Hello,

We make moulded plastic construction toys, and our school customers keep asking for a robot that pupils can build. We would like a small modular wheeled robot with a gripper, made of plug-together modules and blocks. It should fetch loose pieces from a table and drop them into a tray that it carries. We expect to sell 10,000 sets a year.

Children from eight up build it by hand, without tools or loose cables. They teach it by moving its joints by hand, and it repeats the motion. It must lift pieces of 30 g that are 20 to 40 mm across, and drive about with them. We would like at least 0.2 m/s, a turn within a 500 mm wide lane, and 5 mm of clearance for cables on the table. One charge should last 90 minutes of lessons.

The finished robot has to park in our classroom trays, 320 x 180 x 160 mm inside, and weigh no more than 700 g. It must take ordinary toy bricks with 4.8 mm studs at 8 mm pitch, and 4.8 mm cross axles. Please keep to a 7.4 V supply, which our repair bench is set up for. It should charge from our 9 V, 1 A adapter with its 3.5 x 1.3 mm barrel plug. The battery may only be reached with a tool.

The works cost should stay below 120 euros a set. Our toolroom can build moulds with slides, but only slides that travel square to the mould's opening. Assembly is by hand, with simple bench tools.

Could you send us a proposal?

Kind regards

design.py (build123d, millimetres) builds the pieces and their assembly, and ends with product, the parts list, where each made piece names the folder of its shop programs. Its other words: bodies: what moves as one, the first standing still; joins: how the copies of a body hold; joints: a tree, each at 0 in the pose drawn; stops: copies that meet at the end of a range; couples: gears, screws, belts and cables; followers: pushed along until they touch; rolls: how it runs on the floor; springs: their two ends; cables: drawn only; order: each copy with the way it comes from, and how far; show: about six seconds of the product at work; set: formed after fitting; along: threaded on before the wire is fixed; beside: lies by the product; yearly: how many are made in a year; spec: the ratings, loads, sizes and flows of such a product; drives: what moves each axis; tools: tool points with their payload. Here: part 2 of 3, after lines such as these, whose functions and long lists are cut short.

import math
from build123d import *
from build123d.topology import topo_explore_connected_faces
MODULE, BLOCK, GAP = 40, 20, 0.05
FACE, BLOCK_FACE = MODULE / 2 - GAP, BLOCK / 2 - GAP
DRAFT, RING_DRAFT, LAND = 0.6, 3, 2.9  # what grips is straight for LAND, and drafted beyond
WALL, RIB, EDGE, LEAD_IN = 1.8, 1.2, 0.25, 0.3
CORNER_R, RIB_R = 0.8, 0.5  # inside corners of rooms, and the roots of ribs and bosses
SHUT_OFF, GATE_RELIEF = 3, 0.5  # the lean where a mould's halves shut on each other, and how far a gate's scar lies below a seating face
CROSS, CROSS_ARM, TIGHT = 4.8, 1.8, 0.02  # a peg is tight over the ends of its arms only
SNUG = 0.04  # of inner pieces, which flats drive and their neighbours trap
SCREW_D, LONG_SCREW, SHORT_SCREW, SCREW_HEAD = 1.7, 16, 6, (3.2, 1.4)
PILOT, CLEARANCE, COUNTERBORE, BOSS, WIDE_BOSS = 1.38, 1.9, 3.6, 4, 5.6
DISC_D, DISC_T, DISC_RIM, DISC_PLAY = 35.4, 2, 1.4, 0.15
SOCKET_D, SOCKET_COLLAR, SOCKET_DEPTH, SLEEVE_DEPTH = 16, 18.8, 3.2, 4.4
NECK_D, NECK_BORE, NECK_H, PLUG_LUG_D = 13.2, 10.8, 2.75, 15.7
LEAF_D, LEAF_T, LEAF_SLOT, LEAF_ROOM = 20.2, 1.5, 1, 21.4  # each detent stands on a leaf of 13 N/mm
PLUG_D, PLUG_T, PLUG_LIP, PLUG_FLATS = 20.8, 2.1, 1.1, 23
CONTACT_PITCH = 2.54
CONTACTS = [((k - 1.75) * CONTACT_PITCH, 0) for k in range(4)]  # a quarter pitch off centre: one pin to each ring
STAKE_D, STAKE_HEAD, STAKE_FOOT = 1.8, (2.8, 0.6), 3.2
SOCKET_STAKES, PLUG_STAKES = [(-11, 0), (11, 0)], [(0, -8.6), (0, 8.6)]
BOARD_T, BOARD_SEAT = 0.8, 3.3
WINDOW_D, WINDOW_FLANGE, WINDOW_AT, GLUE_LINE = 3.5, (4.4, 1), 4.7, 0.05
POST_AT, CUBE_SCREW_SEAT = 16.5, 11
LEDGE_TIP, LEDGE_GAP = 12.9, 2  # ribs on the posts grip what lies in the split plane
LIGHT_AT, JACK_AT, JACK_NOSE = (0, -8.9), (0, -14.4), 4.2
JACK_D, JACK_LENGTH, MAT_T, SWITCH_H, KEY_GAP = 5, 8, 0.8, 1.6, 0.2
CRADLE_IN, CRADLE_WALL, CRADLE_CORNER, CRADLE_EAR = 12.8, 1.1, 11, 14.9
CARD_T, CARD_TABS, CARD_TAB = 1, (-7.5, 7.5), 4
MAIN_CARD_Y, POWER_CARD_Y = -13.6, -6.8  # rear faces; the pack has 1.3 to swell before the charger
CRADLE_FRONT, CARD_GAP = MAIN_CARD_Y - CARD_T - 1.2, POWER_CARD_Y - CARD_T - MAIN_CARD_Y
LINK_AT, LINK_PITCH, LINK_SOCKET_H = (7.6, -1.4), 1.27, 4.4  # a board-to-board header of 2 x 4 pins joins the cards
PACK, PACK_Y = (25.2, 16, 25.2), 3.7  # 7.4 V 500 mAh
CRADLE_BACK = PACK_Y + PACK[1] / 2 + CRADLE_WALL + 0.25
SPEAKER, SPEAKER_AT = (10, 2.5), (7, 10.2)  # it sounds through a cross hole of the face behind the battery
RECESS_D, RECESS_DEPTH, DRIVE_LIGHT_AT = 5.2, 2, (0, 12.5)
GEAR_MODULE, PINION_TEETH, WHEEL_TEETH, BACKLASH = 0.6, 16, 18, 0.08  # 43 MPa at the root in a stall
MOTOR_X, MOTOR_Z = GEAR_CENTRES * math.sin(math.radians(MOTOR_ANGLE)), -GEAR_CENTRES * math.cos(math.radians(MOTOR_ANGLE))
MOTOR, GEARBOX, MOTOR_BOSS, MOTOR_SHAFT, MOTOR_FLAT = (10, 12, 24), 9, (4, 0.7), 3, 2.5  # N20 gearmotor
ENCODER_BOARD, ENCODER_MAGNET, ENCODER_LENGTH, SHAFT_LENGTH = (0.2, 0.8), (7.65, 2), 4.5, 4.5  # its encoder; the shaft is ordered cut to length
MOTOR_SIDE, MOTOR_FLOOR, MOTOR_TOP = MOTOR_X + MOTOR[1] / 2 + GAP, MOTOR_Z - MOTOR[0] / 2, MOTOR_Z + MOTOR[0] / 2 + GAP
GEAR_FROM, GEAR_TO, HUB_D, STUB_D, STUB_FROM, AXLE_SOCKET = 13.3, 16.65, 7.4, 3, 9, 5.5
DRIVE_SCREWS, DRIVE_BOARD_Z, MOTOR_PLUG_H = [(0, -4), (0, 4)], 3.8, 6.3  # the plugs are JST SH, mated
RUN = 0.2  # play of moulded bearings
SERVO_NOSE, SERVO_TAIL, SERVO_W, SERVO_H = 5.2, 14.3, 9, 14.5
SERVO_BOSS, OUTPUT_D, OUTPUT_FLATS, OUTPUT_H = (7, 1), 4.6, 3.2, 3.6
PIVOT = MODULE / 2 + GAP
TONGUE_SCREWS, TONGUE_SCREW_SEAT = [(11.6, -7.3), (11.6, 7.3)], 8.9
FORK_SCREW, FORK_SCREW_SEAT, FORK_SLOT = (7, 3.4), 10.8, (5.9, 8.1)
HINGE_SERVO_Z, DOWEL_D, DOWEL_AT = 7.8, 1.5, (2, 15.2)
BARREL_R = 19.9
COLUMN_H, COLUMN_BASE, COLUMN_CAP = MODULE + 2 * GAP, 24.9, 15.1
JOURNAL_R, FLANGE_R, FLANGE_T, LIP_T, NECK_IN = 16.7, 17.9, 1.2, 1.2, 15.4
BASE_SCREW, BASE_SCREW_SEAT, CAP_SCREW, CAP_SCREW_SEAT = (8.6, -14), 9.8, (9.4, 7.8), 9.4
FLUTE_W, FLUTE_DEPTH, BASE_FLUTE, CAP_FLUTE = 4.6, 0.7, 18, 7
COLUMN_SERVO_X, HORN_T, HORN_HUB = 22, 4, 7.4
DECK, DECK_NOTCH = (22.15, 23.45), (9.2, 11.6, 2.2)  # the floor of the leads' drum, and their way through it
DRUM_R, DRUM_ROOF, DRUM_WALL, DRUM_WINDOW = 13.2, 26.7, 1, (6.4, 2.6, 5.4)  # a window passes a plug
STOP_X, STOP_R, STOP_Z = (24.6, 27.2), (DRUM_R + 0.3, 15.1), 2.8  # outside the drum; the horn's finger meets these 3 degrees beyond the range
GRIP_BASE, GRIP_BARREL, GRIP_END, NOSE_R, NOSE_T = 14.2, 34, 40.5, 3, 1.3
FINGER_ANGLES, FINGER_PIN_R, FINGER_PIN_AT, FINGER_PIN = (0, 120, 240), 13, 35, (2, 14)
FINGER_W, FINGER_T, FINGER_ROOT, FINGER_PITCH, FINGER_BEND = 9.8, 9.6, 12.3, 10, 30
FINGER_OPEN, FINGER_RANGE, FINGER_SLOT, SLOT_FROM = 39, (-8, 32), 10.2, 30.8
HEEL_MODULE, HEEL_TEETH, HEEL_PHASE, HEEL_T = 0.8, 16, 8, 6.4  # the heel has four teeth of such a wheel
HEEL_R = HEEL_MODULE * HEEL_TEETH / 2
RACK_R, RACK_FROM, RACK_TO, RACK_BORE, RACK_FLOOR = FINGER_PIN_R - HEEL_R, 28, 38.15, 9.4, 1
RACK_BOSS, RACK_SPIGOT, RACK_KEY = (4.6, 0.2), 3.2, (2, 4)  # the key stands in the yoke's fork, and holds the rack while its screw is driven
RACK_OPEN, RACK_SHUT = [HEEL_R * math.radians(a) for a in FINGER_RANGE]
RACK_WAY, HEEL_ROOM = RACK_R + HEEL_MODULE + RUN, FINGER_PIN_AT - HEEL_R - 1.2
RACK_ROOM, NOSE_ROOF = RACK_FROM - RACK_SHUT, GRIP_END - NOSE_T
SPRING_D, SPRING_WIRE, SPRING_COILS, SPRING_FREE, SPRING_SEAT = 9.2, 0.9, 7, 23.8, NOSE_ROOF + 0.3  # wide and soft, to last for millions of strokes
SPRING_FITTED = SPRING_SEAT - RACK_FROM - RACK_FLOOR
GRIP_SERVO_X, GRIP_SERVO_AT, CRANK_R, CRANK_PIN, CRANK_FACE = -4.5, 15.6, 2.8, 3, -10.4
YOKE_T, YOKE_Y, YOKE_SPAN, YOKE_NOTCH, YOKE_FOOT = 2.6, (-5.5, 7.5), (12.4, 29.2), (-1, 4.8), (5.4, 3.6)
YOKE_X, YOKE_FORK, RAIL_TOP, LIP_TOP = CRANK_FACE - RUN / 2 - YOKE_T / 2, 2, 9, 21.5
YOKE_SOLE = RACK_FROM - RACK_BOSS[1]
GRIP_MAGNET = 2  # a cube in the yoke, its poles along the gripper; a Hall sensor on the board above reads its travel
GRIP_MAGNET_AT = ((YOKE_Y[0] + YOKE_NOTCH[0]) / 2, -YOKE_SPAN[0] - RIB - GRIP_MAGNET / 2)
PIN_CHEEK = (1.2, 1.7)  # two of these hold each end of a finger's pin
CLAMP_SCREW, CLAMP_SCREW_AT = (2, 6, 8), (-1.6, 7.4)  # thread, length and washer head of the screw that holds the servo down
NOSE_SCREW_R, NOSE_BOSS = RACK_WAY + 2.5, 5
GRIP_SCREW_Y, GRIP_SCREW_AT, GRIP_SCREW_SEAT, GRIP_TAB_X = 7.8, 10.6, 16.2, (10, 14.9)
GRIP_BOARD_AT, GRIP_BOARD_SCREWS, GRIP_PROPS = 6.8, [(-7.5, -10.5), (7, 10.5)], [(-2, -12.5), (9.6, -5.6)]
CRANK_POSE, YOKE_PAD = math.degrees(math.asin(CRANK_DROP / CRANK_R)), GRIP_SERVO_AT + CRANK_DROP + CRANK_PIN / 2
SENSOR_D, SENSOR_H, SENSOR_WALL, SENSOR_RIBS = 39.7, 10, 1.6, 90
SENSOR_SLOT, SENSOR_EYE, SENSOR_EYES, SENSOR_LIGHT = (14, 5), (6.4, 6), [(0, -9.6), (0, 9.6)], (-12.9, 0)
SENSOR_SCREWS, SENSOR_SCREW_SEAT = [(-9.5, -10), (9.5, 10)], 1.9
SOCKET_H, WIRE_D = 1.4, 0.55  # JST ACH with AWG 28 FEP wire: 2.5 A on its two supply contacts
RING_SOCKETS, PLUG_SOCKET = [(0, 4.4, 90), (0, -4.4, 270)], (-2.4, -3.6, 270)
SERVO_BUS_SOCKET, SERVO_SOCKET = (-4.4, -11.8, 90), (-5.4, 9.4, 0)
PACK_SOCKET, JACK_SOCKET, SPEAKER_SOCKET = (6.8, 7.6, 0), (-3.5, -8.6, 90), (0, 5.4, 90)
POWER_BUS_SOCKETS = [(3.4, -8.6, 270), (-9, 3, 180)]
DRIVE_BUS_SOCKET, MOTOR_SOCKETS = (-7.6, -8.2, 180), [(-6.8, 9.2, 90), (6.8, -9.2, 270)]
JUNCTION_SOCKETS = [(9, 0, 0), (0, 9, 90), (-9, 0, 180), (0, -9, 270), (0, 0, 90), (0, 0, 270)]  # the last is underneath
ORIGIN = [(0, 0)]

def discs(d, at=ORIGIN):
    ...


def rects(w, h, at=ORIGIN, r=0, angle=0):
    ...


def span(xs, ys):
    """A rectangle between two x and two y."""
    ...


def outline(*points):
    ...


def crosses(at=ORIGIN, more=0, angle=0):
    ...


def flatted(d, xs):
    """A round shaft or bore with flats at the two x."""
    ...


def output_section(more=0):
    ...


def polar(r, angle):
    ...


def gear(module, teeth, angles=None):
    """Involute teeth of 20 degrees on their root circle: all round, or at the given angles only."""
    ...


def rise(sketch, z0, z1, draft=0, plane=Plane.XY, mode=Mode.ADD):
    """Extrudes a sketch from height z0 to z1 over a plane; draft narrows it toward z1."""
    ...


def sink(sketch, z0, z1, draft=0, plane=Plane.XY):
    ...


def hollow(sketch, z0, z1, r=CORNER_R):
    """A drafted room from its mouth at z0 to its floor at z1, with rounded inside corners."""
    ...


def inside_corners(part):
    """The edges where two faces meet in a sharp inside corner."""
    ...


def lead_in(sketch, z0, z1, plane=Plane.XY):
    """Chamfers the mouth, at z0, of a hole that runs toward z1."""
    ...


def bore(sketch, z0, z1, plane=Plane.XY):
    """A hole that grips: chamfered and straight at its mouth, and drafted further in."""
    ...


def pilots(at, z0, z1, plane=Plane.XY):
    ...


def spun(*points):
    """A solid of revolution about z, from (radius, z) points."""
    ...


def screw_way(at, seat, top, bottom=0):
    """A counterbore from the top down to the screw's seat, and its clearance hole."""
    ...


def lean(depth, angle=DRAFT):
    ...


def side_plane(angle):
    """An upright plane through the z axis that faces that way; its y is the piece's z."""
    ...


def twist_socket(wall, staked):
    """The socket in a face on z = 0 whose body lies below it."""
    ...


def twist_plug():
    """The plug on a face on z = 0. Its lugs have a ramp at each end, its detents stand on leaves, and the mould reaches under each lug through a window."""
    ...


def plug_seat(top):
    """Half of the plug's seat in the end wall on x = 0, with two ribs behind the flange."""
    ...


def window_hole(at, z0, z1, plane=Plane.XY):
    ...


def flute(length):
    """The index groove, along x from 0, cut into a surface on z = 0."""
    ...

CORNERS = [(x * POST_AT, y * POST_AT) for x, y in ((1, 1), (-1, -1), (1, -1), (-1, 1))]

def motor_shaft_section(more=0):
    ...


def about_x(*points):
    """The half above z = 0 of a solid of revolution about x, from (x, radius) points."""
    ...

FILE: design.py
def column_end(inside=False):
    """The (x, radius) points of the end wall, coned a little so that the half leaves its mould."""
    r = BARREL_R - WALL * inside
    return [(PLUG_T * inside, 0), (PLUG_T * inside, PLUG_D / 2), (PLUG_T * inside + lean(r - PLUG_D / 2, RING_DRAFT / 2), r)]


def column_base_body(inside=False):
    slope = lambda r: lean(r - JOURNAL_R, RING_DRAFT)
    under = COLUMN_H - COLUMN_CAP + LIP_T + RUN
    if inside:
        return about_x(*column_end(True), (COLUMN_BASE - WALL - 0.2, BARREL_R - WALL), (COLUMN_BASE - WALL, NECK_IN), (under + FLANGE_T + 1, NECK_IN), (under + FLANGE_T + 1, 0))
    return about_x(*column_end(), (COLUMN_BASE - slope(BARREL_R), BARREL_R), (COLUMN_BASE, JOURNAL_R), (under, JOURNAL_R), (under + slope(FLANGE_R), FLANGE_R),
                   (under + FLANGE_T - slope(FLANGE_R), FLANGE_R), (under + FLANGE_T, JOURNAL_R - 0.5), (under + FLANGE_T - 0.1, NECK_IN), (under + FLANGE_T - 0.1, 0))


def column_cap_body(inside=False):
    lip = JOURNAL_R + RUN
    if inside:
        under = COLUMN_CAP - LIP_T
        return about_x(*column_end(True), (under - lean(BARREL_R - WALL - lip, RING_DRAFT), BARREL_R - WALL), (under, lip), (COLUMN_CAP + 1, lip), (COLUMN_CAP + 1, 0))
    return about_x(*column_end(), (COLUMN_CAP - lean(BARREL_R - lip, RING_DRAFT), BARREL_R), (COLUMN_CAP, lip), (COLUMN_CAP, 0))


def column_base(stops):
    x, y = BASE_SCREW
    bottom, half_w = COLUMN_SERVO_X - SERVO_H, SERVO_W / 2
    with BuildPart() as half:
        add(column_base_body())
        add(column_base_body(True), mode=Mode.SUBTRACT)
        with BuildPart():  # the servo's pocket, the deck and the screw posts
            rise(span((bottom - RIB - 0.4, DECK[1]), (-half_w - RIB - 0.4, half_w + RIB + 0.4)), BARREL_R, 0, DRAFT)
            rise(span((DECK[0] - lean(BARREL_R), DECK[1]), (-BARREL_R, BARREL_R)), BARREL_R, 0, DRAFT)
            reliefs = discs(2 * CORNER_R, [(u, s * (half_w - 0.4)) for u in (bottom + 0.4, COLUMN_SERVO_X - 0.4) for s in (-1, 1)])  # round corners that clear the case
            sink(span((bottom - 0.15, COLUMN_SERVO_X + 0.15), (-half_w - 0.15, half_w + 0.15)) + reliefs, 0, BARREL_R, DRAFT)
            rise(span((bottom + 5, bottom + 5 + RIB), (-half_w - 0.5, half_w + 0.5)), BARREL_R, SERVO_TAIL + GAP, DRAFT)
            rise(rects(WIDE_BOSS, 2 * WIDE_BOSS, [(x, y - WIDE_BOSS / 2)], r=WIDE_BOSS / 2 - 0.3), BARREL_R, 0, DRAFT)
            rise(rects(BOSS, 2 * BOSS, [(x, -y + BOSS / 2)], r=BOSS / 2 - 0.3), BARREL_R, 0, DRAFT)
            rise(discs(2 * BARREL_R - WALL), 0, COLUMN_BASE, plane=Plane.YZ, mode=Mode.INTERSECT)
        in_pocket = lambda p: abs(p.Y) < half_w + 0.5 and bottom - 0.5 < p.X < COLUMN_SERVO_X + 0.5
        fillet([e for e in inside_corners(half) if e.center().X < COLUMN_BASE - 1 and not in_pocket(e.center())], CORNER_R)
        if stops:
            with BuildPart():
                for s in (-1, 1):
                    rise(span(STOP_X, (s * (STOP_R[0] - 0.4), s * BARREL_R)), BARREL_R, STOP_Z, DRAFT)
                rise(discs(JOURNAL_R + NECK_IN), 0, COLUMN_H, plane=Plane.YZ, mode=Mode.INTERSECT)
        sink(discs(SERVO_BOSS[0] + 0.1), COLUMN_SERVO_X - 1, COLUMN_BASE, plane=Plane.YZ)
        for s in (-1, 1):  # the leads are laid into these notches with their plugs on
            sink(span((DECK[0] - 1, DECK[1] + 0.5), (s * DECK_NOTCH[0], s * DECK_NOTCH[1])), 0, DECK_NOTCH[2], 3)
        sink(discs(3, [(bottom + 3, 0)]), -half_w - 2, half_w + 2, plane=Plane.XZ)  # way for the servo's lead
        plug_seat(BARREL_R - 1.5)
        screw_way([(x, y)], BASE_SCREW_SEAT, BARREL_R)
        pilots([(x, -y)], 0, 9)
        with BuildPart(mode=Mode.SUBTRACT):
            add(Pos(COLUMN_BASE, 0, BARREL_R) * flute(BASE_FLUTE))
            split(bisect_by=Plane.YZ.offset(COLUMN_BASE), keep=Keep.BOTTOM)
    return half.part


def make_column_base_plain():
    return column_base(False)


def make_column_base_with_stops():
    return column_base(True)


def make_column_cap():
    x, y = CAP_SCREW
    with BuildPart() as half:
        add(column_cap_body())
        add(column_cap_body(True), mode=Mode.SUBTRACT)
        with BuildPart():  # the posts clamp the horn between them
            rise(discs(BOSS + 0.3, [(x, -y), (x, y)]), BARREL_R, HORN_T / 2, DRAFT)
            rise(discs(WIDE_BOSS + 0.2, [(x, y)]), BARREL_R, CAP_SCREW_SEAT - 1.2, DRAFT)
            rise(discs(2 * BARREL_R - WALL), 0, COLUMN_CAP, plane=Plane.YZ, mode=Mode.INTERSECT)
        plug_seat(BARREL_R - 1.5)
        screw_way([(x, y)], CAP_SCREW_SEAT, BARREL_R, HORN_T / 2)
        pilots([(x, -y)], HORN_T / 2, 9)
        window_hole((WINDOW_AT, 0), BARREL_R - 3, BARREL_R)
        add(Pos(COLUMN_CAP, 0, BARREL_R) * flute(CAP_FLUTE), mode=Mode.SUBTRACT)
    return half.part


def make_column_horn():
    """Drawn along the column's axis, from the cap's face. The cap's posts clamp its bar; its drum shuts the coiled leads off from the stops."""
    x, y = CAP_SCREW
    roof, rim = COLUMN_H - DRUM_ROOF, COLUMN_H - DECK[1] - RUN
    window_w, window_h, window_at = DRUM_WINDOW
    with BuildPart() as horn:
        rise(discs(2 * DRUM_R), roof - DRUM_WALL, rim, DRAFT)
        rise(span((-HORN_T / 2, HORN_T / 2), (-STOP_R[1], 0)), roof - DRUM_WALL, COLUMN_H - STOP_X[0], DRAFT)  # the stop finger
        sink(discs(2 * (DRUM_R - DRUM_WALL)), rim, roof, DRAFT)
        rise(discs(HORN_HUB), roof, rim, DRAFT)
        rise(rects(2 * y + BOSS + 0.4, HORN_T + 2 * lean(roof - DRUM_WALL - x), r=0.5), roof - DRUM_WALL, x - BOSS / 2, DRAFT)
        sink(rects(CLEARANCE, 2 * HORN_T, [(-y, 0), (y, 0)]), x - BOSS / 2, x + CLEARANCE / 2, DRAFT)
        sink(rects(2 * y - BOSS - 0.4, HORN_T - 2 * RIB), x - BOSS / 2, roof - 2 * DRUM_WALL, DRAFT)
        sink(rects(window_w, window_h, [(0, -window_at), (0, window_at)], r=1), roof - DRUM_WALL, roof)
        bore(output_section(-SNUG), rim, COLUMN_H - COLUMN_SERVO_X - SERVO_BOSS[1] - OUTPUT_H - 0.2, Plane.XY.rotated((0, 0, 90)))
    return horn.part


# ---- Gripper

GRIP_TURNS = (0, 180)
NOSE_SCREWS = [polar(NOSE_SCREW_R, a + 60) for a in FINGER_ANGLES]


def make_gripper_base(staked=True):
    servo = GRIP_SERVO_AT - SERVO_W / 2
    with BuildPart() as base:
        rise(discs(2 * BARREL_R), 0, -GRIP_BASE)
        chamfer(base.edges().filter_by(GeomType.CIRCLE), 0.15)
        sink(discs(2 * (BARREL_R - WALL)), -GRIP_BASE, -DISC_T, DRAFT)
        twist_socket(DISC_T, staked)
        with BuildPart():  # pads under the screw heads
            for s in (-1, 1):
                rise(span((s * (GRIP_TAB_X[1] - 0.05), s * BARREL_R), (s * (GRIP_SCREW_Y - 2.8), s * BARREL_R)), -1, -GRIP_BASE, DRAFT)
            rise(discs(2 * BARREL_R - WALL), 0, -GRIP_BASE, mode=Mode.INTERSECT)
        rise(discs(BOSS, GRIP_BOARD_SCREWS), -1, -GRIP_BOARD_AT, DRAFT)
        pilots(GRIP_BOARD_SCREWS, -GRIP_BOARD_AT, -1)
        rise(discs(2.6, GRIP_PROPS), -1, -servo, DRAFT)  # these hold the servo in its pocket
        for angle in GRIP_TURNS:
            screw = [(GRIP_SCREW_Y, -GRIP_SCREW_AT)]
            sink(discs(COUNTERBORE, screw), BARREL_R, GRIP_SCREW_SEAT, plane=side_plane(angle))
            sink(discs(CLEARANCE, screw), GRIP_SCREW_SEAT, GRIP_TAB_X[1] - 1, plane=side_plane(angle))
        window_hole((0, -WINDOW_AT), BARREL_R - 3, BARREL_R, side_plane(0))
        add(side_plane(0).location * Pos(0, -GRIP_BASE, BARREL_R) * Rot(0, 0, 90) * flute(CAP_FLUTE - 1), mode=Mode.SUBTRACT)
    return base.part


def finger_slots(inner, width=FINGER_SLOT):
    with BuildSketch() as sketch:
        with PolarLocations((inner + BARREL_R + 1) / 2, len(FINGER_ANGLES)):
            Rectangle(BARREL_R + 1 - inner, width)
    return sketch.sketch


def heel_ways():
    """What the barrel leaves free from below: the rack's way, the fingers' slots, and room for their heels under the ribs."""
    with BuildPart() as ways:
        rise(finger_slots(RACK_R - 1, FINGER_SLOT - 2 * lean(GRIP_BARREL - SLOT_FROM)), -SLOT_FROM, -HEEL_ROOM, SHUT_OFF)
        rise(discs(2 * (BARREL_R - WALL - 0.25)), -SLOT_FROM, -HEEL_ROOM, SHUT_OFF, mode=Mode.INTERSECT)
        rise(finger_slots(RACK_R - 1), -GRIP_BARREL, -SLOT_FROM, DRAFT)
        rise(discs(2 * RACK_WAY + 0.45), -GRIP_BARREL, DISC_T - GRIP_BARREL)
        rise(discs(2 * RACK_WAY + 0.45), DISC_T - GRIP_BARREL, -RACK_ROOM, SHUT_OFF)
    return ways.part


def pin_cheeks():
    """Pairs of cheeks on both sides of each finger's slot."""
    thick, long = PIN_CHEEK
    with BuildSketch() as sketch:
        with PolarLocations(FINGER_PIN_R, len(FINGER_ANGLES)):
            with GridLocations(FINGER_PIN[0] - SNUG + thick, FINGER_SLOT + long + 0.2, 2, 2):
                Rectangle(thick, long)
    return sketch.sketch


def make_gripper_barrel():
    floor, seat, servo_back = GRIP_BARREL - DISC_T, GRIP_SERVO_AT + SERVO_W / 2, GRIP_SERVO_X + SERVO_H
    groove = (YOKE_T + RUN) / 2 - lean(floor + 1 - YOKE_SPAN[0] + RACK_OPEN)  # half its width at the root; the yoke tapers as the rails do
    foot, clamp_x, web = YOKE_FOOT[0] / 2 + RUN, CLAMP_SCREW_AT[0], NOSE_SCREW_R + COUNTERBORE / 2 + RUN
    across, along = (-RIB / 2 - 0.1, RIB / 2 + 0.1), (clamp_x - 0.9, clamp_x + 0.9)
    rails = [(YOKE_Y[0] + 1.2, YOKE_Y[0] + 3), (YOKE_Y[1] - 2.7, YOKE_Y[1] - 0.9)]
    with BuildPart() as barrel:
        rise(discs(2 * BARREL_R), -GRIP_BASE, -GRIP_BARREL)
        chamfer(barrel.edges().filter_by(GeomType.CIRCLE), 0.15)
        sink(discs(2 * (BARREL_R - WALL)), -GRIP_BASE, -floor, DRAFT)
        with BuildPart():  # the servo's pocket, and the rails that guide the yoke all the way
            for xs, ys in (((servo_back - 0.1, BARREL_R), across), (along, (-BARREL_R, -SERVO_TAIL + 0.1)), (along, (CLAMP_SCREW_AT[1], BARREL_R)),
                           ((-BARREL_R, GRIP_SERVO_X + 0.1), (-13.4, -12)), ((-BARREL_R, YOKE_X + 0.4), (YOKE_Y[1] + RUN / 2, YOKE_Y[1] + 1.5)),
                           *[((-BARREL_R, YOKE_X - groove), ys) for ys in rails]):
                rise(span(xs, ys), -floor - 1, -GRIP_BASE, DRAFT)
            for xs, ys in (((RACK_WAY, servo_back + 1), across), (along, (-SERVO_TAIL - 1, -foot)), (along, (foot, CLAMP_SCREW_AT[1]))):
                rise(span(xs, ys), -floor - 1, -seat, DRAFT)
            for s in (-1, 1):
                rise(span((YOKE_X + groove, YOKE_X + groove + 1.4), (s * foot, s * (foot + 2.2))), -floor - 1, -LIP_TOP, DRAFT)
                rise(span((s * GRIP_TAB_X[0], s * BARREL_R), (s * (GRIP_SCREW_Y - 2.1), s * (GRIP_SCREW_Y + 2.1))), -floor - 1, -GRIP_BASE, DRAFT)
                rise(rects(BARREL_R - web, RIB, [polar((BARREL_R + web) / 2, s * 60)], angle=s * 60), -floor - 1, -RACK_ROOM, DRAFT)  # the spring pulls on the nose's screws here
            rise(discs(2 * BARREL_R - WALL), 0, -GRIP_BARREL, mode=Mode.INTERSECT)
        at_wall = lambda e: any(math.hypot(v.X, v.Y) > BARREL_R - WALL - 0.6 for v in e.vertices())
        fillet([e for e in inside_corners(barrel) if e.bounding_box().min.Z < 0.1 - floor and at_wall(e)], WALL / 4)
        for ys in rails:
            rise(span((YOKE_X - groove - 2.6, YOKE_X - groove), ys), -floor - 1, -RAIL_TOP, DRAFT)
        rise(discs(2 * (CLAMP_SCREW_AT[1] - SERVO_NOSE) + 0.1, [CLAMP_SCREW_AT]), -floor - 1, SERVO_W - seat, DRAFT)
        sink(discs(0.8 * CLAMP_SCREW[0], [CLAMP_SCREW_AT]), SERVO_W - seat, -seat - 2, DRAFT)
        for s in (-1, 1):
            rise(span((s * (GRIP_TAB_X[0] + 0.2), s * GRIP_TAB_X[1]), (s * (GRIP_SCREW_Y - 1.9), s * (GRIP_SCREW_Y + 1.9))), -GRIP_BASE, 2.2 - GRIP_SCREW_AT, DRAFT)
        add(heel_ways(), mode=Mode.SUBTRACT)
        rise(pin_cheeks(), -GRIP_BARREL, 0.2 - FINGER_PIN_AT - FINGER_PIN[0] / 2)
        sink(discs(CLEARANCE, NOSE_SCREWS), -floor, -GRIP_BARREL)
        for angle in GRIP_TURNS:
            sink(discs(PILOT, [(GRIP_SCREW_Y, -GRIP_SCREW_AT)]), GRIP_TAB_X[0] - 1, GRIP_TAB_X[1] + 1, plane=side_plane(angle))
        add(side_plane(0).location * Pos(0, -GRIP_BASE, BARREL_R) * Rot(0, 0, 90) * flute(9.5), mode=Mode.SUBTRACT)
        sink(discs(2.6, [(0, -25.4)]), BARREL_R, BARREL_R - 0.5, 45, side_plane(0))
    return barrel.part


def nose_body():
    with BuildPart() as body:
        rise(discs(2 * BARREL_R), -GRIP_BARREL, -GRIP_END, 1.5)
        fillet(body.edges().filter_by(GeomType.CIRCLE).sort_by(Axis.Z)[0], NOSE_R)
    return body.part


def make_gripper_nose():
    pin_d, pin_length = FINGER_PIN
    roof, spigot = NOSE_ROOF, SPRING_D - 2 * SPRING_WIRE - 0.4
    with BuildPart() as nose:
        add(nose_body())
        with BuildSketch() as pockets:
            Circle(BARREL_R - 2.4)
            add(finger_slots(0, pin_length + 2.4), mode=Mode.SUBTRACT)
            add(discs(NOSE_BOSS - 0.6, NOSE_SCREWS), mode=Mode.SUBTRACT)
        sink(pockets.sketch, -GRIP_BARREL, -roof + 0.4, DRAFT)
        sink(discs(2 * RACK_WAY + 0.1), -GRIP_BARREL, -roof, DRAFT)
        sink(finger_slots(RACK_R - 2, FINGER_SLOT + 0.15), -GRIP_BARREL, -roof, DRAFT)
        sink(finger_slots(RACK_R - 0.1, FINGER_SLOT + 0.15), -GRIP_BARREL, -GRIP_END, DRAFT)
        with BuildSketch() as seats:
            with PolarLocations(FINGER_PIN_R, len(FINGER_ANGLES)):
                Rectangle(pin_d + 2 * PIN_CHEEK[0] + RUN / 2, pin_length + RUN)
        sink(seats.sketch, -GRIP_BARREL, -FINGER_PIN_AT - pin_d / 2)  # these take the barrel's cheeks and shut the pins in
        lead_in(seats.sketch, -GRIP_BARREL, -GRIP_END)
        pilots(NOSE_SCREWS, -GRIP_BARREL, -roof - 0.2)
        sink(discs(RACK_BORE + 0.2), -roof, -SPRING_SEAT)
        rise(discs(spigot), -SPRING_SEAT, 2 - roof, 5)  # centres the spring
        sink(discs(spigot - 2), 2 - roof, -roof, 5)
    return nose.part


def make_finger():
    """The pin is on the origin, the root runs along x, and the tip bends toward -y."""
    knee = FINGER_ROOT + FINGER_PITCH
    holes = [(FINGER_ROOT, 0)] + [(knee + x, y) for x, y in (polar(k * FINGER_PITCH, -FINGER_BEND) for k in range(3))]
    seam, top, web = FINGER_ROOT - 5.2, FINGER_T / 2, 1

    def side_view(width, start):
        mitre = lean(width / 2, FINGER_BEND / 2)
        out = polar(width / 2, 90 - FINGER_BEND)
        with BuildSketch() as sketch:
            Polygon((start, -width / 2), (knee - mitre, -width / 2), (holes[3][0] - out[0], holes[3][1] - out[1]),
                    (holes[3][0] + out[0], holes[3][1] + out[1]), (knee + mitre, width / 2), (start, width / 2), align=None)
            add(discs(width, [holes[3]] + ORIGIN * (not start)))
        return sketch.sketch

    with BuildPart() as finger:
        rise(side_view(FINGER_W, 0), 0, top, DRAFT)
        chamfer(finger.edges().group_by(Axis.Z)[-1], EDGE)
        sink(side_view(FINGER_W - 2 * RIB, seam + 1.4), top, web, DRAFT)
        rise(discs(FINGER_W - 2, holes), web, top - 0.3, DRAFT)
        sink(outline((seam - 0.3, top), (seam, top - 0.3), (seam + 0.3, top)), -FINGER_W, FINGER_W, plane=Plane.XZ)
        sink(outline((seam - 0.3, FINGER_W / 2), (seam, FINGER_W / 2 - 0.35), (seam + 0.3, FINGER_W / 2)), 0, top)
        rise(gear(HEEL_MODULE, HEEL_TEETH, [k * 360 / HEEL_TEETH - 90 - FINGER_OPEN - HEEL_PHASE for k in range(-1, 3)]), 0, HEEL_T / 2)
        sink(rects(4, 2 * FINGER_W, [polar(FINGER_PIN_AT - SLOT_FROM + 1.9, 180 - FINGER_OPEN)], angle=-FINGER_OPEN), top, 0, DRAFT)  # a flat that passes the end of the slot
        with BuildSketch() as root:
            add(side_view(FINGER_W - 2 * RIB, 0))
            add(span((seam - 2.4, -FINGER_W), (-FINGER_W, FINGER_W)), mode=Mode.INTERSECT)
            add(rects(4, 2 * FINGER_W, [polar(3.2, 180 - FINGER_OPEN)], angle=-FINGER_OPEN), mode=Mode.SUBTRACT)
            Circle(2.3, mode=Mode.SUBTRACT)
        sink(root.sketch, top, web, DRAFT)
        sink(discs(CROSS + 0.1, holes[1:3]), top, 0, DRAFT)
        sink(crosses(holes[:1], 0.1), top, 0, DRAFT)
        sink(crosses(holes[3:], 0.1, -FINGER_BEND), top, 0, DRAFT)
        sink(discs(FINGER_PIN[0] + RUN), top, 0, DRAFT)
        mirror(about=Plane.XY)
    return finger.part


def make_rack():
    pitch, tip, root = math.pi * HEEL_MODULE, RACK_R + HEEL_MODULE, RACK_R - 1.25 * HEEL_MODULE
    first, floor = FINGER_PIN_AT - HEEL_R * math.radians(HEEL_PHASE) - pitch, RACK_FROM + RACK_FLOOR
    half = lambda r: pitch / 4 + BACKLASH / 2 + lean(r - RACK_R, 20)
    gaps = [(r, -(first + k * pitch + side * half(r))) for k in range(3) for r, side in ((tip, -1), (root, -1), (root, 1), (tip, 1))]
    with BuildPart() as rack:
        add(spun((0, -RACK_FROM), (root, -RACK_FROM), (root, gaps[0][1] + 1.6), (tip, gaps[0][1] + 0.8), *gaps, (tip, gaps[-1][1] - 0.55), (RACK_R, -RACK_TO), (0, -RACK_TO)))
        sink(discs(RACK_BORE + 0.2), -RACK_TO, -floor, DRAFT)
        lead_in(discs(RACK_BORE + 0.2), -RACK_TO, -RACK_FROM)
        rise(discs(RACK_BOSS[0]), -RACK_FROM, -YOKE_SOLE)
        rise(span(RACK_KEY, (GAP - CLEARANCE / 2, CLEARANCE / 2 - GAP)), -RACK_FROM, 1.6 - YOKE_SOLE, 3)
        rise(discs(BOSS), -floor, -floor - RACK_SPIGOT, DRAFT)
        pilots(ORIGIN, -YOKE_SOLE, -floor - RACK_SPIGOT)
    return rack.part


def make_yoke():
    """Drawn lying: z runs from the plate's middle toward the rack, and y is the gripper's axis. The crank's pin bears on the floor of the notch."""
    (top, bottom), (foot_w, foot_h), sole = YOKE_SPAN, YOKE_FOOT, YOKE_SOLE
    thin, length = YOKE_T / 2 - lean(bottom - top), RACK_KEY[1] - YOKE_X
    with BuildPart() as yoke:
        with BuildSketch() as plate:
            add(span(YOKE_Y, (-top, -bottom)))
            chamfer(plate.vertices(), 0.8)
            add(span(YOKE_NOTCH, (0, -YOKE_PAD)), mode=Mode.SUBTRACT)
        extrude(plate.sketch, YOKE_T, both=True)
        side = [(-top, YOKE_T / 2 - 0.4), (-top - 0.8, YOKE_T / 2), (0.8 - bottom, thin), (-bottom, thin - 0.4)]
        rise(outline(*side, *[(y, -z) for y, z in reversed(side)]), -BLOCK, BLOCK, plane=Plane.YZ, mode=Mode.INTERSECT)
        rise(span((-foot_w / 2, foot_w / 2), (foot_h - sole, -sole - lean(-YOKE_X))), 0, length, DRAFT)
        sink(span((-foot_w, foot_w), (YOKE_FORK - sole - lean(RACK_KEY[1]), 0)), length, -YOKE_X - COUNTERBORE / 2, DRAFT)  # the screw's head lies below the foot's top
        sink(rects(CLEARANCE + 2 * lean(RACK_KEY[1] + CLEARANCE / 2), 2 * foot_h, [(0, -sole)]), length, -YOKE_X - CLEARANCE / 2, DRAFT)
        sink(rects(GRIP_MAGNET + 2 * GLUE_LINE, GRIP_MAGNET + 2 * GLUE_LINE, [GRIP_MAGNET_AT]), YOKE_T, -YOKE_T, DRAFT)
    return yoke.part


def make_crank():
    """Drawn on the servo's case, like its output."""
    face = GRIP_SERVO_X - CRANK_FACE
    with BuildPart() as crank:
        rise(discs(OUTPUT_D + 3.6) + discs(CRANK_PIN + 1.4, [(CRANK_R, 0)]), face, SERVO_BOSS[1] + 0.3, DRAFT)
        rise(discs(CRANK_PIN, [(CRANK_R, 0)]), face, face + YOKE_T)
        chamfer(crank.edges().sort_by(Axis.Z)[-1], 0.3)
        bore(output_section(-SNUG), SERVO_BOSS[1] + 0.3, SERVO_BOSS[1] + OUTPUT_H)
    return crank.part


def make_grip_spring():
    with BuildPart() as spring:
        rise(discs(SPRING_D), 0, SPRING_FITTED)
        sink(discs(SPRING_D - 2 * SPRING_WIRE), 0, SPRING_FITTED)
    return spring.part


# ---- Sensor disc: the plug is on z = 0, the windows look to -z

def make_sensor_base():
    d = SENSOR_D - 2 * SENSOR_WALL - 0.5
    with BuildPart() as base:
        rise(flatted(d, (-d, d / 2 - GATE_RELIEF)), 0, -SENSOR_WALL)  # the flat keeps the gate's scar off the case
        rise(discs(LEAF_D + 4 * LEAF_SLOT), 0, -PLUG_T)
        twist_plug()
        rise(discs(WIDE_BOSS, SENSOR_SCREWS), -1, -BOARD_SEAT)
        screw_way(SENSOR_SCREWS, -SENSOR_SCREW_SEAT, 0, -BOARD_SEAT)
    return base.part


def make_sensor_case():
    def ribbed(d):
        pitch = 360 / SENSOR_RIBS
        return outline(*[polar(d / 2 - depth, (k + part) * pitch) for k in range(SENSOR_RIBS) for part, depth in ((0, 0.35), (0.25, 0), (0.75, 0))])

    roof, board = SENSOR_H - SENSOR_WALL, BOARD_SEAT + BOARD_T
    windows = ((SENSOR_SLOT, ORIGIN, 1.8), (SENSOR_EYE, SENSOR_EYES, 1.4))
    with BuildPart() as case:
        rise(ribbed(SENSOR_D), 0, -SENSOR_H + 0.4, DRAFT)
        rise(discs(SENSOR_D - 1), -SENSOR_H + 0.4, -SENSOR_H, 30)
        hollow(discs(SENSOR_D - 2 * SENSOR_WALL - 0.3), 0, -roof)
        for (w, h), at, r in windows:
            rise(rects(w + 2, h + 2, at, r=r + 1), -roof, -board - 2)  # light barriers
        rise(discs(BOSS + 0.2, SENSOR_SCREWS), -roof, -board, DRAFT)
        ceiling = case.faces().filter_by(Plane.XY).filter_by_position(Axis.Z, -roof - GAP, GAP - roof)[0]
        fillet(ceiling.inner_wires().edges(), RIB_R)
        for (w, h), at, r in windows:
            sink(rects(w, h, at, r=r), -SENSOR_H, -board, 2)
        pilots(SENSOR_SCREWS, -board, -roof - 0.6)
        window_hole(SENSOR_LIGHT, -roof, -SENSOR_H)
    return case.part


# ---- Circuit boards, bare

def board(shape, holes=(), thickness=BOARD_T):
    with BuildPart() as card:
        rise(shape, 0, thickness)
        for d, at in holes:
            sink(discs(d, at), 0, thickness)
    return card.part


def eared(d, ears):
    with BuildSketch() as sketch:
        Circle(d / 2)
        add(rects(*ears, r=2))
        fillet([v for v in sketch.vertices() if abs(math.hypot(v.X, v.Y) - d / 2) < 0.01 and min(abs(v.X), abs(v.Y)) > 1], 0.6)
    return sketch.sketch


def card(width, notch, notch_at):
    """A controller card: tabs at top and bottom for the cradles, and a notch for the jack or the pack's lead."""
    with BuildSketch() as sketch:
        Rectangle(width, 2 * CRADLE_IN - 0.1)
        add(rects(CARD_TAB - 0.1, 2 * (CRADLE_IN + CRADLE_WALL), [(x, 0) for x in CARD_TABS]))
        add(rects(*notch, [notch_at], r=0.6), mode=Mode.SUBTRACT)
    return sketch.sketch


def make_ring_board():
    return board(eared(SOCKET_COLLAR, (26.4, 4.6)), [(STAKE_D + 0.1, SOCKET_STAKES)])

def make_plug_board():
    return board(rects(15, 22, r=3), [(STAKE_D + 0.1, PLUG_STAKES)])


def make_servo_board():
    return board(rects(19, 31, r=4.5), [(STAKE_D + 0.1, PLUG_STAKES)])


def make_gripper_board():
    return board(flatted(32, (-14.4, 14.4)) - rects(4, 6, [(0, 16)], r=1), [(CLEARANCE, GRIP_BOARD_SCREWS), (3, GRIP_PROPS)])


def make_sensor_board():
    return board(discs(34), [(CLEARANCE, [(-x, y) for x, y in SENSOR_SCREWS])])


def make_main_board():
    return board(card(24.4, (9, 3), (0, -CRADLE_IN)), thickness=CARD_T)


def make_power_board():
    return board(card(25.2, (4, 5.6), (CRADLE_IN, 8)), thickness=CARD_T)


def make_drive_board():
    return board(rects(25, 25, r=2), [(CLEARANCE, DRIVE_SCREWS)])


def make_junction_board():
    with BuildSketch() as shape:
        Rectangle(2 * CRADLE_EAR, 2 * CRADLE_EAR)
        add(discs(WIDE_BOSS + 0.1, CORNERS), mode=Mode.SUBTRACT)
        with PolarLocations(CRADLE_EAR, 4):  # notches pass the ring boards' sockets
            RectangleRounded(2, 10, 0.8, mode=Mode.SUBTRACT)
    return board(shape.sketch, thickness=LEDGE_GAP)


# ---- Bought parts

def make_servo():
    with BuildPart() as case:
        rise(rects(SERVO_NOSE + SERVO_TAIL, SERVO_W, [((SERVO_NOSE - SERVO_TAIL) / 2, 0)], r=0.8), 0, -SERVO_H)
        rise(discs(SERVO_BOSS[0]), 0, SERVO_BOSS[1])
        sink(discs(OUTPUT_D + GAP), SERVO_BOSS[1], -3)
    return case.part


def make_servo_output():
    with BuildPart() as output:
        rise(discs(OUTPUT_D), -3, SERVO_BOSS[1])
        rise(output_section(), SERVO_BOSS[1], SERVO_BOSS[1] + OUTPUT_H)
        chamfer(output.edges().group_by(Axis.Z)[-1], LEAD_IN)
    return output.part


def make_gearmotor():
    """Drawn about its middle, output toward +z. Behind the can: the encoder's board on the motor's tabs, two Hall sensors, and the magnet."""
    w, h, length = MOTOR
    back, (air, card_t), (magnet_d, magnet_t) = -length / 2, ENCODER_BOARD, ENCODER_MAGNET
    with BuildPart() as motor:
        rise(rects(w, h), length / 2, length / 2 - GEARBOX)
        rise(flatted(h, (-w / 2, w / 2)), length / 2 - GEARBOX, back)
        rise(discs(MOTOR_BOSS[0]), length / 2, length / 2 + MOTOR_BOSS[1])
        rise(discs(5) + rects(1.5, 0.4, [(0, -4.5), (0, 4.5)]), back, back - 1.4)
        rise(rects(w, h), back - air, back - air - card_t)
        rise(rects(1.3, 2.9, [(-3.6, -2), (-3.6, 2)]), back - air - card_t, back - air - card_t - 1)
        rise(discs(1), back, back - ENCODER_LENGTH)
        rise(discs(magnet_d), back - ENCODER_LENGTH + magnet_t, back - ENCODER_LENGTH)
        sink(discs(MOTOR_SHAFT + GAP), GEAR_FROM, length / 2 - 4)
    return motor.part


def make_gearmotor_shaft():
    with BuildPart() as shaft:
        rise(discs(MOTOR_SHAFT), MOTOR[2] / 2 - 4, GEAR_FROM)
        rise(motor_shaft_section(), GEAR_FROM, MOTOR[2] / 2 + SHAFT_LENGTH)
    return shaft.part


def make_battery_pack():
    with BuildPart() as pack:
        Box(*PACK)
        fillet(pack.edges(), 1.2)
    return pack.part


def make_speaker():
    with BuildPart() as speaker:
        rise(discs(SPEAKER[0]), 0, SPEAKER[1])
        sink(discs(SPEAKER[0] - 2), SPEAKER[1], SPEAKER[1] - 0.6, 60)
    return speaker.part


def make_charging_jack():
    with BuildPart() as jack:
        rise(discs(JACK_NOSE + SNUG), 0, -DISC_T)
        rise(rects(JACK_D, JACK_D, r=0.5), -DISC_T, -DISC_T - JACK_LENGTH)
        sink(discs(3.6), 0, -8)  # for the 3.5 x 1.3 barrel plug
        rise(discs(1.3), -8, -1.5)
    return jack.part


def make_spring_contacts():
    """Four spring pins in a strip, pressed in as they are on the rings."""
    with BuildPart() as pins:
        rise(rects(4 * CONTACT_PITCH, CONTACT_PITCH, [(-CONTACT_PITCH / 4, 0)]), -BOARD_SEAT, -PLUG_T - 0.1)
        rise(discs(1.5, CONTACTS), -PLUG_T - 0.1, NECK_H - 0.3)
        rise(discs(0.9, CONTACTS), NECK_H - 0.3, SOCKET_DEPTH)
        fillet(pins.edges().group_by(Axis.Z)[-1], 0.3)
    return pins.part


def screw(length):
    head_d, head_h = SCREW_HEAD
    with BuildPart() as part:
        add(spun((0, -length), (0.15, -length), (SCREW_D / 2, 1.36 - length), (SCREW_D / 2, 0), (head_d / 2, 0), (head_d / 2, 0.8), (1.1, head_h), (0, head_h)))
        sink(rects(1.8, 0.45), head_h, head_h - 0.7)
        sink(rects(0.45, 1.8), head_h, head_h - 0.7)
    return part.part


def make_long_screw():
    return screw(LONG_SCREW)


def make_short_screw():
    return screw(SHORT_SCREW)


def make_finger_pin():
    with BuildPart() as pin:
        rise(discs(FINGER_PIN[0]), 0, FINGER_PIN[1])
        chamfer(pin.edges().filter_by(GeomType.CIRCLE), 0.2)
    return pin.part


def make_clamp_screw():
    d, length, head = CLAMP_SCREW
    with BuildPart() as part:
        add(spun((0, -length), (0.2, -length), (d / 2, 1.5 - length), (d / 2, 0), (head / 2, 0), (head / 2, 0.7), (1.8, 0.7), (1.3, 1.7), (0, 1.7)))
        sink(rects(2, 0.5), 1.7, 0.8)
        sink(rects(0.5, 2), 1.7, 0.8)
    return part.part


def make_travel_sensor():
    with BuildPart() as sensor:
        rise(rects(2.9, 2.4), 0, 1.1)
    return sensor.part


def make_grip_magnet():
    with BuildPart() as magnet:
        Box(GRIP_MAGNET, GRIP_MAGNET, GRIP_MAGNET)
    return magnet.part


def link_pins():
    with BuildSketch() as sketch:
        with GridLocations(LINK_PITCH, LINK_PITCH, 2, 4):
            Rectangle(0.4, 0.4)
    return sketch.sketch


def make_card_header():
    with BuildPart() as header:
        rise(rects(3.4, 4 * LINK_PITCH), 0, CARD_GAP - LINK_SOCKET_H)
        rise(link_pins(), 0, CARD_GAP - LINK_SOCKET_H + 3)
    return header.part


def make_card_socket():
    """Drawn on its header."""
    with BuildPart() as socket:
        rise(rects(3, 4 * LINK_PITCH + 0.4), CARD_GAP - LINK_SOCKET_H, CARD_GAP)
        sink(link_pins(), 0, CARD_GAP - 1)
    return socket.part


# ---- The build: where each copy stands, what it moves with, how it is joined, and the steps that put it there

PLACES, BODIES, JOINS, STEPS, CABLES = {}, {}, [], [], []
X, Y, Z = Vector(1, 0, 0), Vector(0, 1, 0), Vector(0, 0, 1)
BUS_WIRES, SERVO_WIRES, SUPPLY_WIRES = ("black", "green", "red", "yellow"), ("brown", "orange", "red", "white"), ("red", "black")
SIX_WIRES, PACK_WIRES = ("red", "black", "blue", "green", "yellow", "white"), ("red", "black", "red", "black", "white")
FLIP, PLUG_IN_HALF = Rot(180, 0, 0), Plane((0, 0, 0), x_dir=-Y, z_dir=-X).location


def copy(piece, body, place):
    """Records one more copy of a piece, and gives its name."""
    PLACES.setdefault(piece, []).append(place)
    name = f"{piece}-{len(PLACES[piece])}"
    BODIES.setdefault(body, []).append(name)
    return name


def copies(piece, shape):
    return [place * shape for place in PLACES[piece]]


def frame_at(origin, z, x):
    return Plane(origin=origin, x_dir=x, z_dir=z).location


def point(place, p=(0, 0, 0)):
    return [round(v, 3) for v in (place * Pos(*p)).position]


def way(place, v=Z):
    return [round(c, 5) for c in (place * Pos(*v)).position - place.position]


def put(names, place=None, v=Z, travel=25):
    """A step: these copies come from that side of a place."""
    step = {"put": names if isinstance(names, list) else [names]}
    return step | {"from": way(place, v), "travel": travel} if place else step


def group(name, *steps):
    STEPS.append({"group": name, "steps": list(steps)})
    return "@" + name


def twist(module, plug, socket, place):
    """The step that locks a module on: place lies in the joint, with z toward the module."""
    JOINS.append([plug, socket, "snap"])
    return put(module, place, Z, 10) | {"turn": {"at": point(place), "axis": way(place), "angle": 45}}


def lead(*runs, wires=BUS_WIRES):
    """A round bundle of wires through runs of (body, place, points)."""
    bodies, spots = zip(*[(body, Vector(point(place, p))) for body, place, points in runs for p in points])
    legs = [b - a for a, b in zip(spots, spots[1:])]
    headings = [(a / a.dot(a) + b / b.dot(b)).normalized() for a, b in zip(legs[:1] + legs, legs + legs[-1:])]
    sides = [Plane(spots[0], z_dir=headings[0]).x_dir]
    for heading in headings[1:]:
        sides.append((sides[-1] - heading * sides[-1].dot(heading)).normalized())
    r = WIRE_D / 2 / math.sin(math.pi / len(wires))
    for k, colour in enumerate(wires):
        u, v = polar(r, 360 * (k + 0.5) / len(wires))
        through = [[body, point(Pos(p + side * u + heading.cross(side) * v)), [round(c, 3) for c in heading]] for body, p, heading, side in zip(bodies, spots, headings, sides)]
        CABLES.append({"d": WIRE_D, "finish": f"{colour} plastic", "through": through})


def coil(centre, u, v, radii, angles, climb=Vector()):
    """Points of a lead's slack: round that centre from u toward v, between two radii and two angles, and climbing so far."""
    steps = math.ceil(abs(angles[1] - angles[0]) / 45)
    parts = [k / steps for k in range(steps + 1)]
    spots = [polar(radii[0] + t * (radii[1] - radii[0]), angles[0] + t * (angles[1] - angles[0])) for t in parts]
    return [centre + u * a + v * b + climb * t for (a, b), t in zip(spots, parts)]


def leaves(socket, thickness=BOARD_T, back=False):
    """Where a lead lies in its socket, in the board's frame: at the contacts, and at the mouth."""
    x, y, angle = socket
    return [(x + u, y + v, -SOCKET_H / 2 if back else thickness + SOCKET_H / 2) for u, v in (polar(r, angle) for r in (0.5, 2.2))]


def ringed(piece, body, place):
    """A socket with its ring board staked on."""
    socket, rings = copy(piece, body, place), copy("Ring board", body, place * Pos(0, 0, -SOCKET_DEPTH - BOARD_T))
    JOINS.append([socket, rings, "stake"])
    return socket, [put(socket), put(rings, place, -Z, 12)]


def behind_plug(place):
    return place * Pos(0, 0, -BOARD_SEAT) * Rot(0, 180, 0)


def pinned(card, body, place):
    """A board behind a plug, with its spring pins soldered in."""
    name, pins = copy(card, body, behind_plug(place)), copy("Spring contacts", body, place)
    JOINS.append([name, pins, "solder"])
    return name, group(name, put(name), put(pins, place, Z, 8))


def card_in(half):
    return behind_plug(half * PLUG_IN_HALF)


def plugged(card, body, half):
    """The plug in the end wall of a hinge or column half, with its board."""
    place = half * PLUG_IN_HALF
    plug, (name, carded) = copy("Plug", body, place), pinned(card, body, place)
    JOINS.append([plug, name, "stake"])
    return plug, group(plug, put(plug), put(carded, place, -Z, 10))


def windowed(holder, body, place, piece="Window"):
    name = copy(piece, body, place)
    JOINS.append([name, holder, "glue"])
    return put(name, place, -Z, 22)


def screws(piece, body, places):
    return [put(copy(piece, body, place), place, Z, 20) for place in places]


def servo(fixed, moving, place):
    return [copy("Servo", fixed, place), copy("Servo output", moving, place)]


def cube_module(name, body, place, halves, socket_piece, others, contents):
    """Two halves round six discs. others: the sides that have no socket, by their angle; contents gives the steps that bring their discs and all that lies inside."""
    faces, shells = {}, []
    for (piece, _), turned, key in zip(halves, (place * FLIP, place), ("down", "up")):
        shell = copy(piece, body, turned)
        faces[key], steps = ringed(socket_piece, body, turned * Pos(0, 0, FACE))
        JOINS.append([faces[key], shell, "weld"])
        shells.append(group(shell, put(shell), put(group(faces[key], *steps), turned, -Z)))
    steps = [put(shells[0])]
    for angle in (0, 90, 180, 270):
        at = place * side_plane(angle).offset(FACE).location
        if angle not in others:
            faces[angle], made = ringed(socket_piece, body, at)
            steps.append(put(group(faces[angle], *made), place, Z, 40))
    steps += [*contents(), put(shells[1], place, Z, 22)]
    for (_, corners), turned in zip(halves, (place * FLIP, place)):
        steps += screws("Long screw", body, [turned * Pos(x, y, CUBE_SCREW_SEAT) for x, y in corners])
    return group(name, *steps), faces


WHITE_HALVES = [("Module half", CORNERS[:2])] * 2
RING_BACK = FACE - SOCKET_DEPTH - BOARD_T
LAYER = RING_BACK - SOCKET_H / 2 - 0.15  # leads run here, between the discs and what the module holds
SLACK_LAYER = LAYER - 0.4  # and their slack lies here, clear of the discs' sleeves


def ring_end(face, along):
    """A lead on its way into a ring board's socket."""
    return [face * LAYER + along * k for k in (8, RING_SOCKETS[0][1] + 0.5)]


def ring_link(body, place, side, end, along, sweep=0, r=12):
    """A lead from the ring board on a side, round the edge, to that socket of the ring board on an end. It sweeps so far round the end first:
    a lead to an upper half is long enough to be plugged in while that half lies beside the lower."""
    if not sweep:
        edge = [side * LAYER + end * 13, (side + end) * 14.3, end * LAYER + side * 13]
        return lead((body, place, [*ring_end(side, end)[::-1], *edge, *ring_end(end, along)]))
    aside, turn = end.cross(side) * math.copysign(1, sweep), abs(sweep)
    edge = [side * LAYER + end * 11.4 + aside * 0.6, side * 14.5 + end * 14.5 + aside * 2.6]
    slack = coil(end * SLACK_LAYER, side, aside, (r + 0.8, r), (30, turn - 35))
    lead((body, place, [*ring_end(side, end)[::-1], *edge, *slack, end * LAYER + along * (r - 1.6) - end.cross(along) * math.copysign(1.8, sweep), *ring_end(end, along)]))


def junction_cube(place):
    def contents():
        return [put(copy("Junction board", "chassis", card), place, Z, 22)]

    card = place * Pos(0, 0, -LEDGE_GAP / 2)
    bow = (13.6, 1.2, 2.4), (14.2, 6.2, 5.4), (14.2, 5, 11.4), (15, 1.2, 11)
    for socket, v in zip(JUNCTION_SOCKETS, (X, Y, -X, -Y)):
        lead(("chassis", card, leaves(socket, LEDGE_GAP)), ("chassis", place, [*[v * out + Z.cross(v) * aside + Z * z for out, aside, z in bow], *ring_end(v, Z)]))
    for socket, v, along in zip(JUNCTION_SOCKETS[4:], (Z, -Z), (Y, -Y)):
        lead(("chassis", card, leaves(socket, LEDGE_GAP, v == -Z)), ("chassis", place, [along * 4.6 + v * 2.8, *coil(v * 4.6, along, v.cross(along), (8, 10.4), (20, 320), v * 8.4), along * 10.4 + v * 14.4 - v.cross(along) * 1.6, *ring_end(v, along)]))
    return cube_module("junction cube", "chassis", place, WHITE_HALVES, "Socket disc", (), contents)


def controller(place):
    def keypad(at):
        panel, jack = copy("Keypad panel", "turret", at), copy("Charging jack", "turret", at * Pos(*JACK_AT))
        JOINS.append([jack, panel, "press"])
        return group("keypad", put(panel), windowed(panel, "turret", at * Pos(*LIGHT_AT, WALL - DISC_T), "Status light"), put(jack, at, -Z, 8), put(copy("Key mat", "turret", at), at, -Z, 8))

    def cards():
        """The power board takes its plugs while it lies open; then the main board is pushed onto its header."""
        pair = []
        for card, at, piece, side in (("Power board", power, "Card header", Z), ("Main board", main, "Card socket", -Z)):
            name, link = copy(card, "turret", at), copy(piece, "turret", power * Pos(*LINK_AT, CARD_T))
            JOINS.append([name, link, "solder"])
            pair.append(group(name, put(name), put(link, at, side, 8)))
        return group("cards", put(pair[0]), put(pair[1], power, Z, 10))

    def contents():
        lower, upper = [copy("Battery cradle", "turret", at) for at in (place * Rot(0, 180, 0), place)]
        speaker = copy("Speaker", "turret", at_speaker)
        JOINS.append([speaker, upper, "glue"])
        inside = [copy("Battery pack", "turret", place * Pos(0, PACK_Y, 0)), cards(), group("upper cradle", put(upper), put(speaker, at_speaker, Z, 8))]
        core = group("core", put(lower), *[put(name, place, Z, 36) for name in inside])
        return [put(name, place, Z, 36) for name in (keypad(place * side_plane(270).offset(FACE).location), core)]

    power, main = [place * frame_at((0, y, 0), -Y, X) for y in (POWER_CARD_Y, MAIN_CARD_Y)]
    at_speaker = place * Pos(0, CRADLE_BACK, 0) * Rot(DRAFT, 0, 0) * Pos(SPEAKER_AT[0], 0, SPEAKER_AT[1]) * Rot(-90, 0, 0)
    down, left = [("turret", power, leaves(socket, CARD_T)) for socket in POWER_BUS_SOCKETS]
    floor, between = -Z * SLACK_LAYER, POWER_CARD_Y - CARD_T - 2.6
    # These three leads are plugged in with the core outside the cube, and their slack folds away as it goes in
    lead(down, ("turret", place, [(3.4, -9.6, -12.8), (3.8, -11, -14.5), *coil(floor, X, Y, (13.2, 13.2), (-50, 48)), (*polar(11, 62), -SLACK_LAYER), *coil(floor, X, Y, (8.8, 8.8), (45, -45)), (2, -8.4, -14.8), (0, -7, -LAYER), (0, -5, -LAYER)]))
    lead(left, ("turret", place, [(-13.6, -8.8, 4.2), *[(-SLACK_LAYER - 0.05, y, z) for y, z in ((-7.4, 7.6), (-3, 12.6), (3, 13.4), (9, 12.2), (10.4, 9), (7.6, 7.2), (4.8, 9.8), (1.8, 10.6))], *ring_end(-X, Z)]))
    lead(("turret", power, leaves(JACK_SOCKET, CARD_T)), ("turret", place, [(-4, -9.9, -4), *coil(Vector(-3, between, 6), X, Z, (3.8, 3.8), (200, 0)), (1, -11, -2), (1, -11.4, -8), (0, -11.4, JACK_AT[1] + JACK_D / 2 + 0.2)]), wires=SUPPLY_WIRES)
    lead(("turret", power, leaves(PACK_SOCKET, CARD_T)), ("turret", place, [(11.4, -8.2, 7.6), (11.9, -6.2, 6.2), (11.8, -5.6, 2), (11.8, -5.6, -6), (10.4, PACK_Y - PACK[1] / 2 - 0.8, -9.6)]), wires=PACK_WIRES)
    lead(("turret", power, leaves(SPEAKER_SOCKET, CARD_T)), ("turret", place, [(0.6, -9.8, 10), (2.8, -9.4, 12.6), (3.8, -7.6, 14.4), (5, -4, 14.5), (5.6, 6, 14.5), (SPEAKER_AT[0], CRADLE_BACK - 0.2, 14.5)]), wires=SUPPLY_WIRES)
    ring_link("turret", place, Y, -Z, Y)
    ring_link("turret", place, Y, Z, -Y, 180, 11)
    ring_link("turret", place, X, Z, Y, -270, 13)
    return cube_module("controller", "turret", place, [("Controller bottom", CORNERS), ("Controller top", [])], "Red socket disc", (270,), contents)


WHEELS = {-1: "left", 1: "right"}
MOTORS, AXLE_SOCKETS, PINIONS = {}, {}, {}


def twin_drive(place):
    def contents():
        steps = [put(copy("Motor cradle", "rear chassis", place))]
        for s, side in WHEELS.items():
            at = place * frame_at((s * MOTOR_X, 0, MOTOR_Z), Y * s, Z)
            MOTORS[s] = [copy("Gearmotor", "rear chassis", at), copy("Gearmotor shaft", f"{side} pinion", at)]
            PINIONS[s] = copy("Pinion", f"{side} pinion", at)
            JOINS.append([PINIONS[s], MOTORS[s][1], "glue"])
            steps.append(put(group(f"{side} motor", put(MOTORS[s]), put(PINIONS[s], at, Z, 8)), place, Z, 30))
            (x, y, _), top = MOTOR_SOCKETS[s > 0], DRIVE_BOARD_Z + BOARD_T + MOTOR_PLUG_H
            rising = [(s * 9.6, -s * out, z) for out, z in ((13.9, MOTOR_TOP - 1.2), (14.4, 0), (14.4, top - 1))]
            lead(("rear chassis", place, [*rising, (s * 8.6, -s * 13.2, top + 1.8), (s * 7.2, -s * 10.6, top + 2), (x, y, top), (x, y, top - 2.7)]), wires=SIX_WIRES)
        steps += [put(copy("Motor cover", "rear chassis", place), place, Z, 22), put(copy("Drive board", "rear chassis", place * Pos(0, 0, DRIVE_BOARD_Z)), place, Z, 15)]
        steps += screws("Short screw", "rear chassis", [place * Pos(x, y, DRIVE_BOARD_Z + BOARD_T) for x, y in DRIVE_SCREWS])
        for s, colour in ((-1, "Red"), (1, "Blue")):
            at = place * side_plane(90 * s).offset(FACE).location
            face, AXLE_SOCKETS[s] = copy("Drive face", "rear chassis", at), copy(f"{colour} axle socket", f"{WHEELS[s]} rear wheel", at * Pos(0, 0, -FACE))
            steps += [put(AXLE_SOCKETS[s], at, Z, 10), put(group(face, put(face), windowed(face, "rear chassis", at * Pos(*DRIVE_LIGHT_AT, WALL - DISC_T))), at, Z, 10)]
        return [put(group("motor unit", *steps), place, Z, 40)]

    lead(("rear chassis", place * Pos(0, 0, DRIVE_BOARD_Z), leaves(DRIVE_BUS_SOCKET)), ("rear chassis", place, [(-12.6, -7.6, 6.4), (-13.4, -5, 8.6), *coil(Vector(-9, -1, 9), -X, Y, (4, 4), (0, 300), Z * 3.6), (-14.2, -1.2, 11.4), *ring_end(-X, Z)]))
    for side, end, along, sweep in ((-X, -Z, -Y, -90), (X, -Z, Y, -90), (X, Z, Y, -270)):
        ring_link("rear chassis", place, side, end, along, sweep)
    return cube_module("twin drive", "rear chassis", place, WHITE_HALVES, "Socket disc", (90, 270), contents)


def hinge(name, fixed, moving, place, angle=0):
    """Gives the hinge, its two plugs, its servo, and the place of the fork's face."""
    pivot = place * Pos(PIVOT, 0, 0)
    turned = pivot * Rot(0, 0, angle) * Pos(PIVOT, 0, 0) * Rot(0, 0, 180)
    front, drive = copy("Hinge base front", fixed, place), servo(fixed, moving, pivot * Pos(0, 0, HINGE_SERVO_Z))
    PLACES["Servo output"][-1] *= Rot(0, 0, angle)
    (base_plug, base_plugged), (fork_plug, fork_plugged) = plugged("Servo board", fixed, place), plugged("Plug board", moving, turned)
    steps = [put(front), windowed(front, fixed, place * Pos(WINDOW_AT, 0, FACE)), put(base_plugged, place, -Z, 32), put(drive, place, -Z),
             put(copy("Hinge base back", fixed, place * FLIP), place, -Z), *screws("Long screw", fixed, [place * Pos(x, y, TONGUE_SCREW_SEAT) for x, y in TONGUE_SCREWS])]
    cheeks = []
    for piece, cover, at in (("Fork front", "Cheek plate", turned), ("Fork back", "Idle plate", turned * FLIP)):
        half, plate = copy(piece, moving, at), copy(cover, moving, at)
        JOINS.append([plate, half, "press"])
        if piece == "Fork front":
            JOINS.append([drive[1], plate, "press"])
        steps.append(put(plate, at, Z, 10))  # in plain sight: onto the servo's output, or over the lead and its plug
        cheeks.append(put(half, at, Z))
    steps += [cheeks[0], put(fork_plugged, turned, -Z, 32), cheeks[1], *screws("Long screw", moving, [turned * Pos(*FORK_SCREW, FORK_SCREW_SEAT)])]
    gap, slot = HINGE_SERVO_Z - SERVO_H - 1, -sum(FORK_SLOT) / 2
    lead((fixed, card_in(place), leaves(SERVO_BUS_SOCKET)), (fixed, place, [(5.6, -3.6, gap - 0.3), (10.6, 0, gap - 0.1), (17.2, 0, gap - 0.2), (19.4, 0, -9), (PIVOT, 0, -10.8)]),
         (moving, turned, [(19.8, -0.2, -12.8), (17.6, -2.6, -15), (13.4, slot + 0.6, -14.8), (9.4, slot, -13.6), (6.4, slot + 0.6, -11.6), (5.2, -3.6, -8.6)]), (moving, card_in(turned), leaves(PLUG_SOCKET)[::-1]))
    lead((fixed, card_in(place), leaves(SERVO_SOCKET)), (fixed, place, [(5.6, -0.4, 10.2), *coil(Vector(6.4, 4.8, 13), Y, Z, (3.2, 3.2), (170, -30)), (6.5, 5.4, 9.6), (6.6, 3, HINGE_SERVO_Z + 0.7)]), wires=SERVO_WIRES)
    return group(name, *steps), base_plug, fork_plug, drive, turned
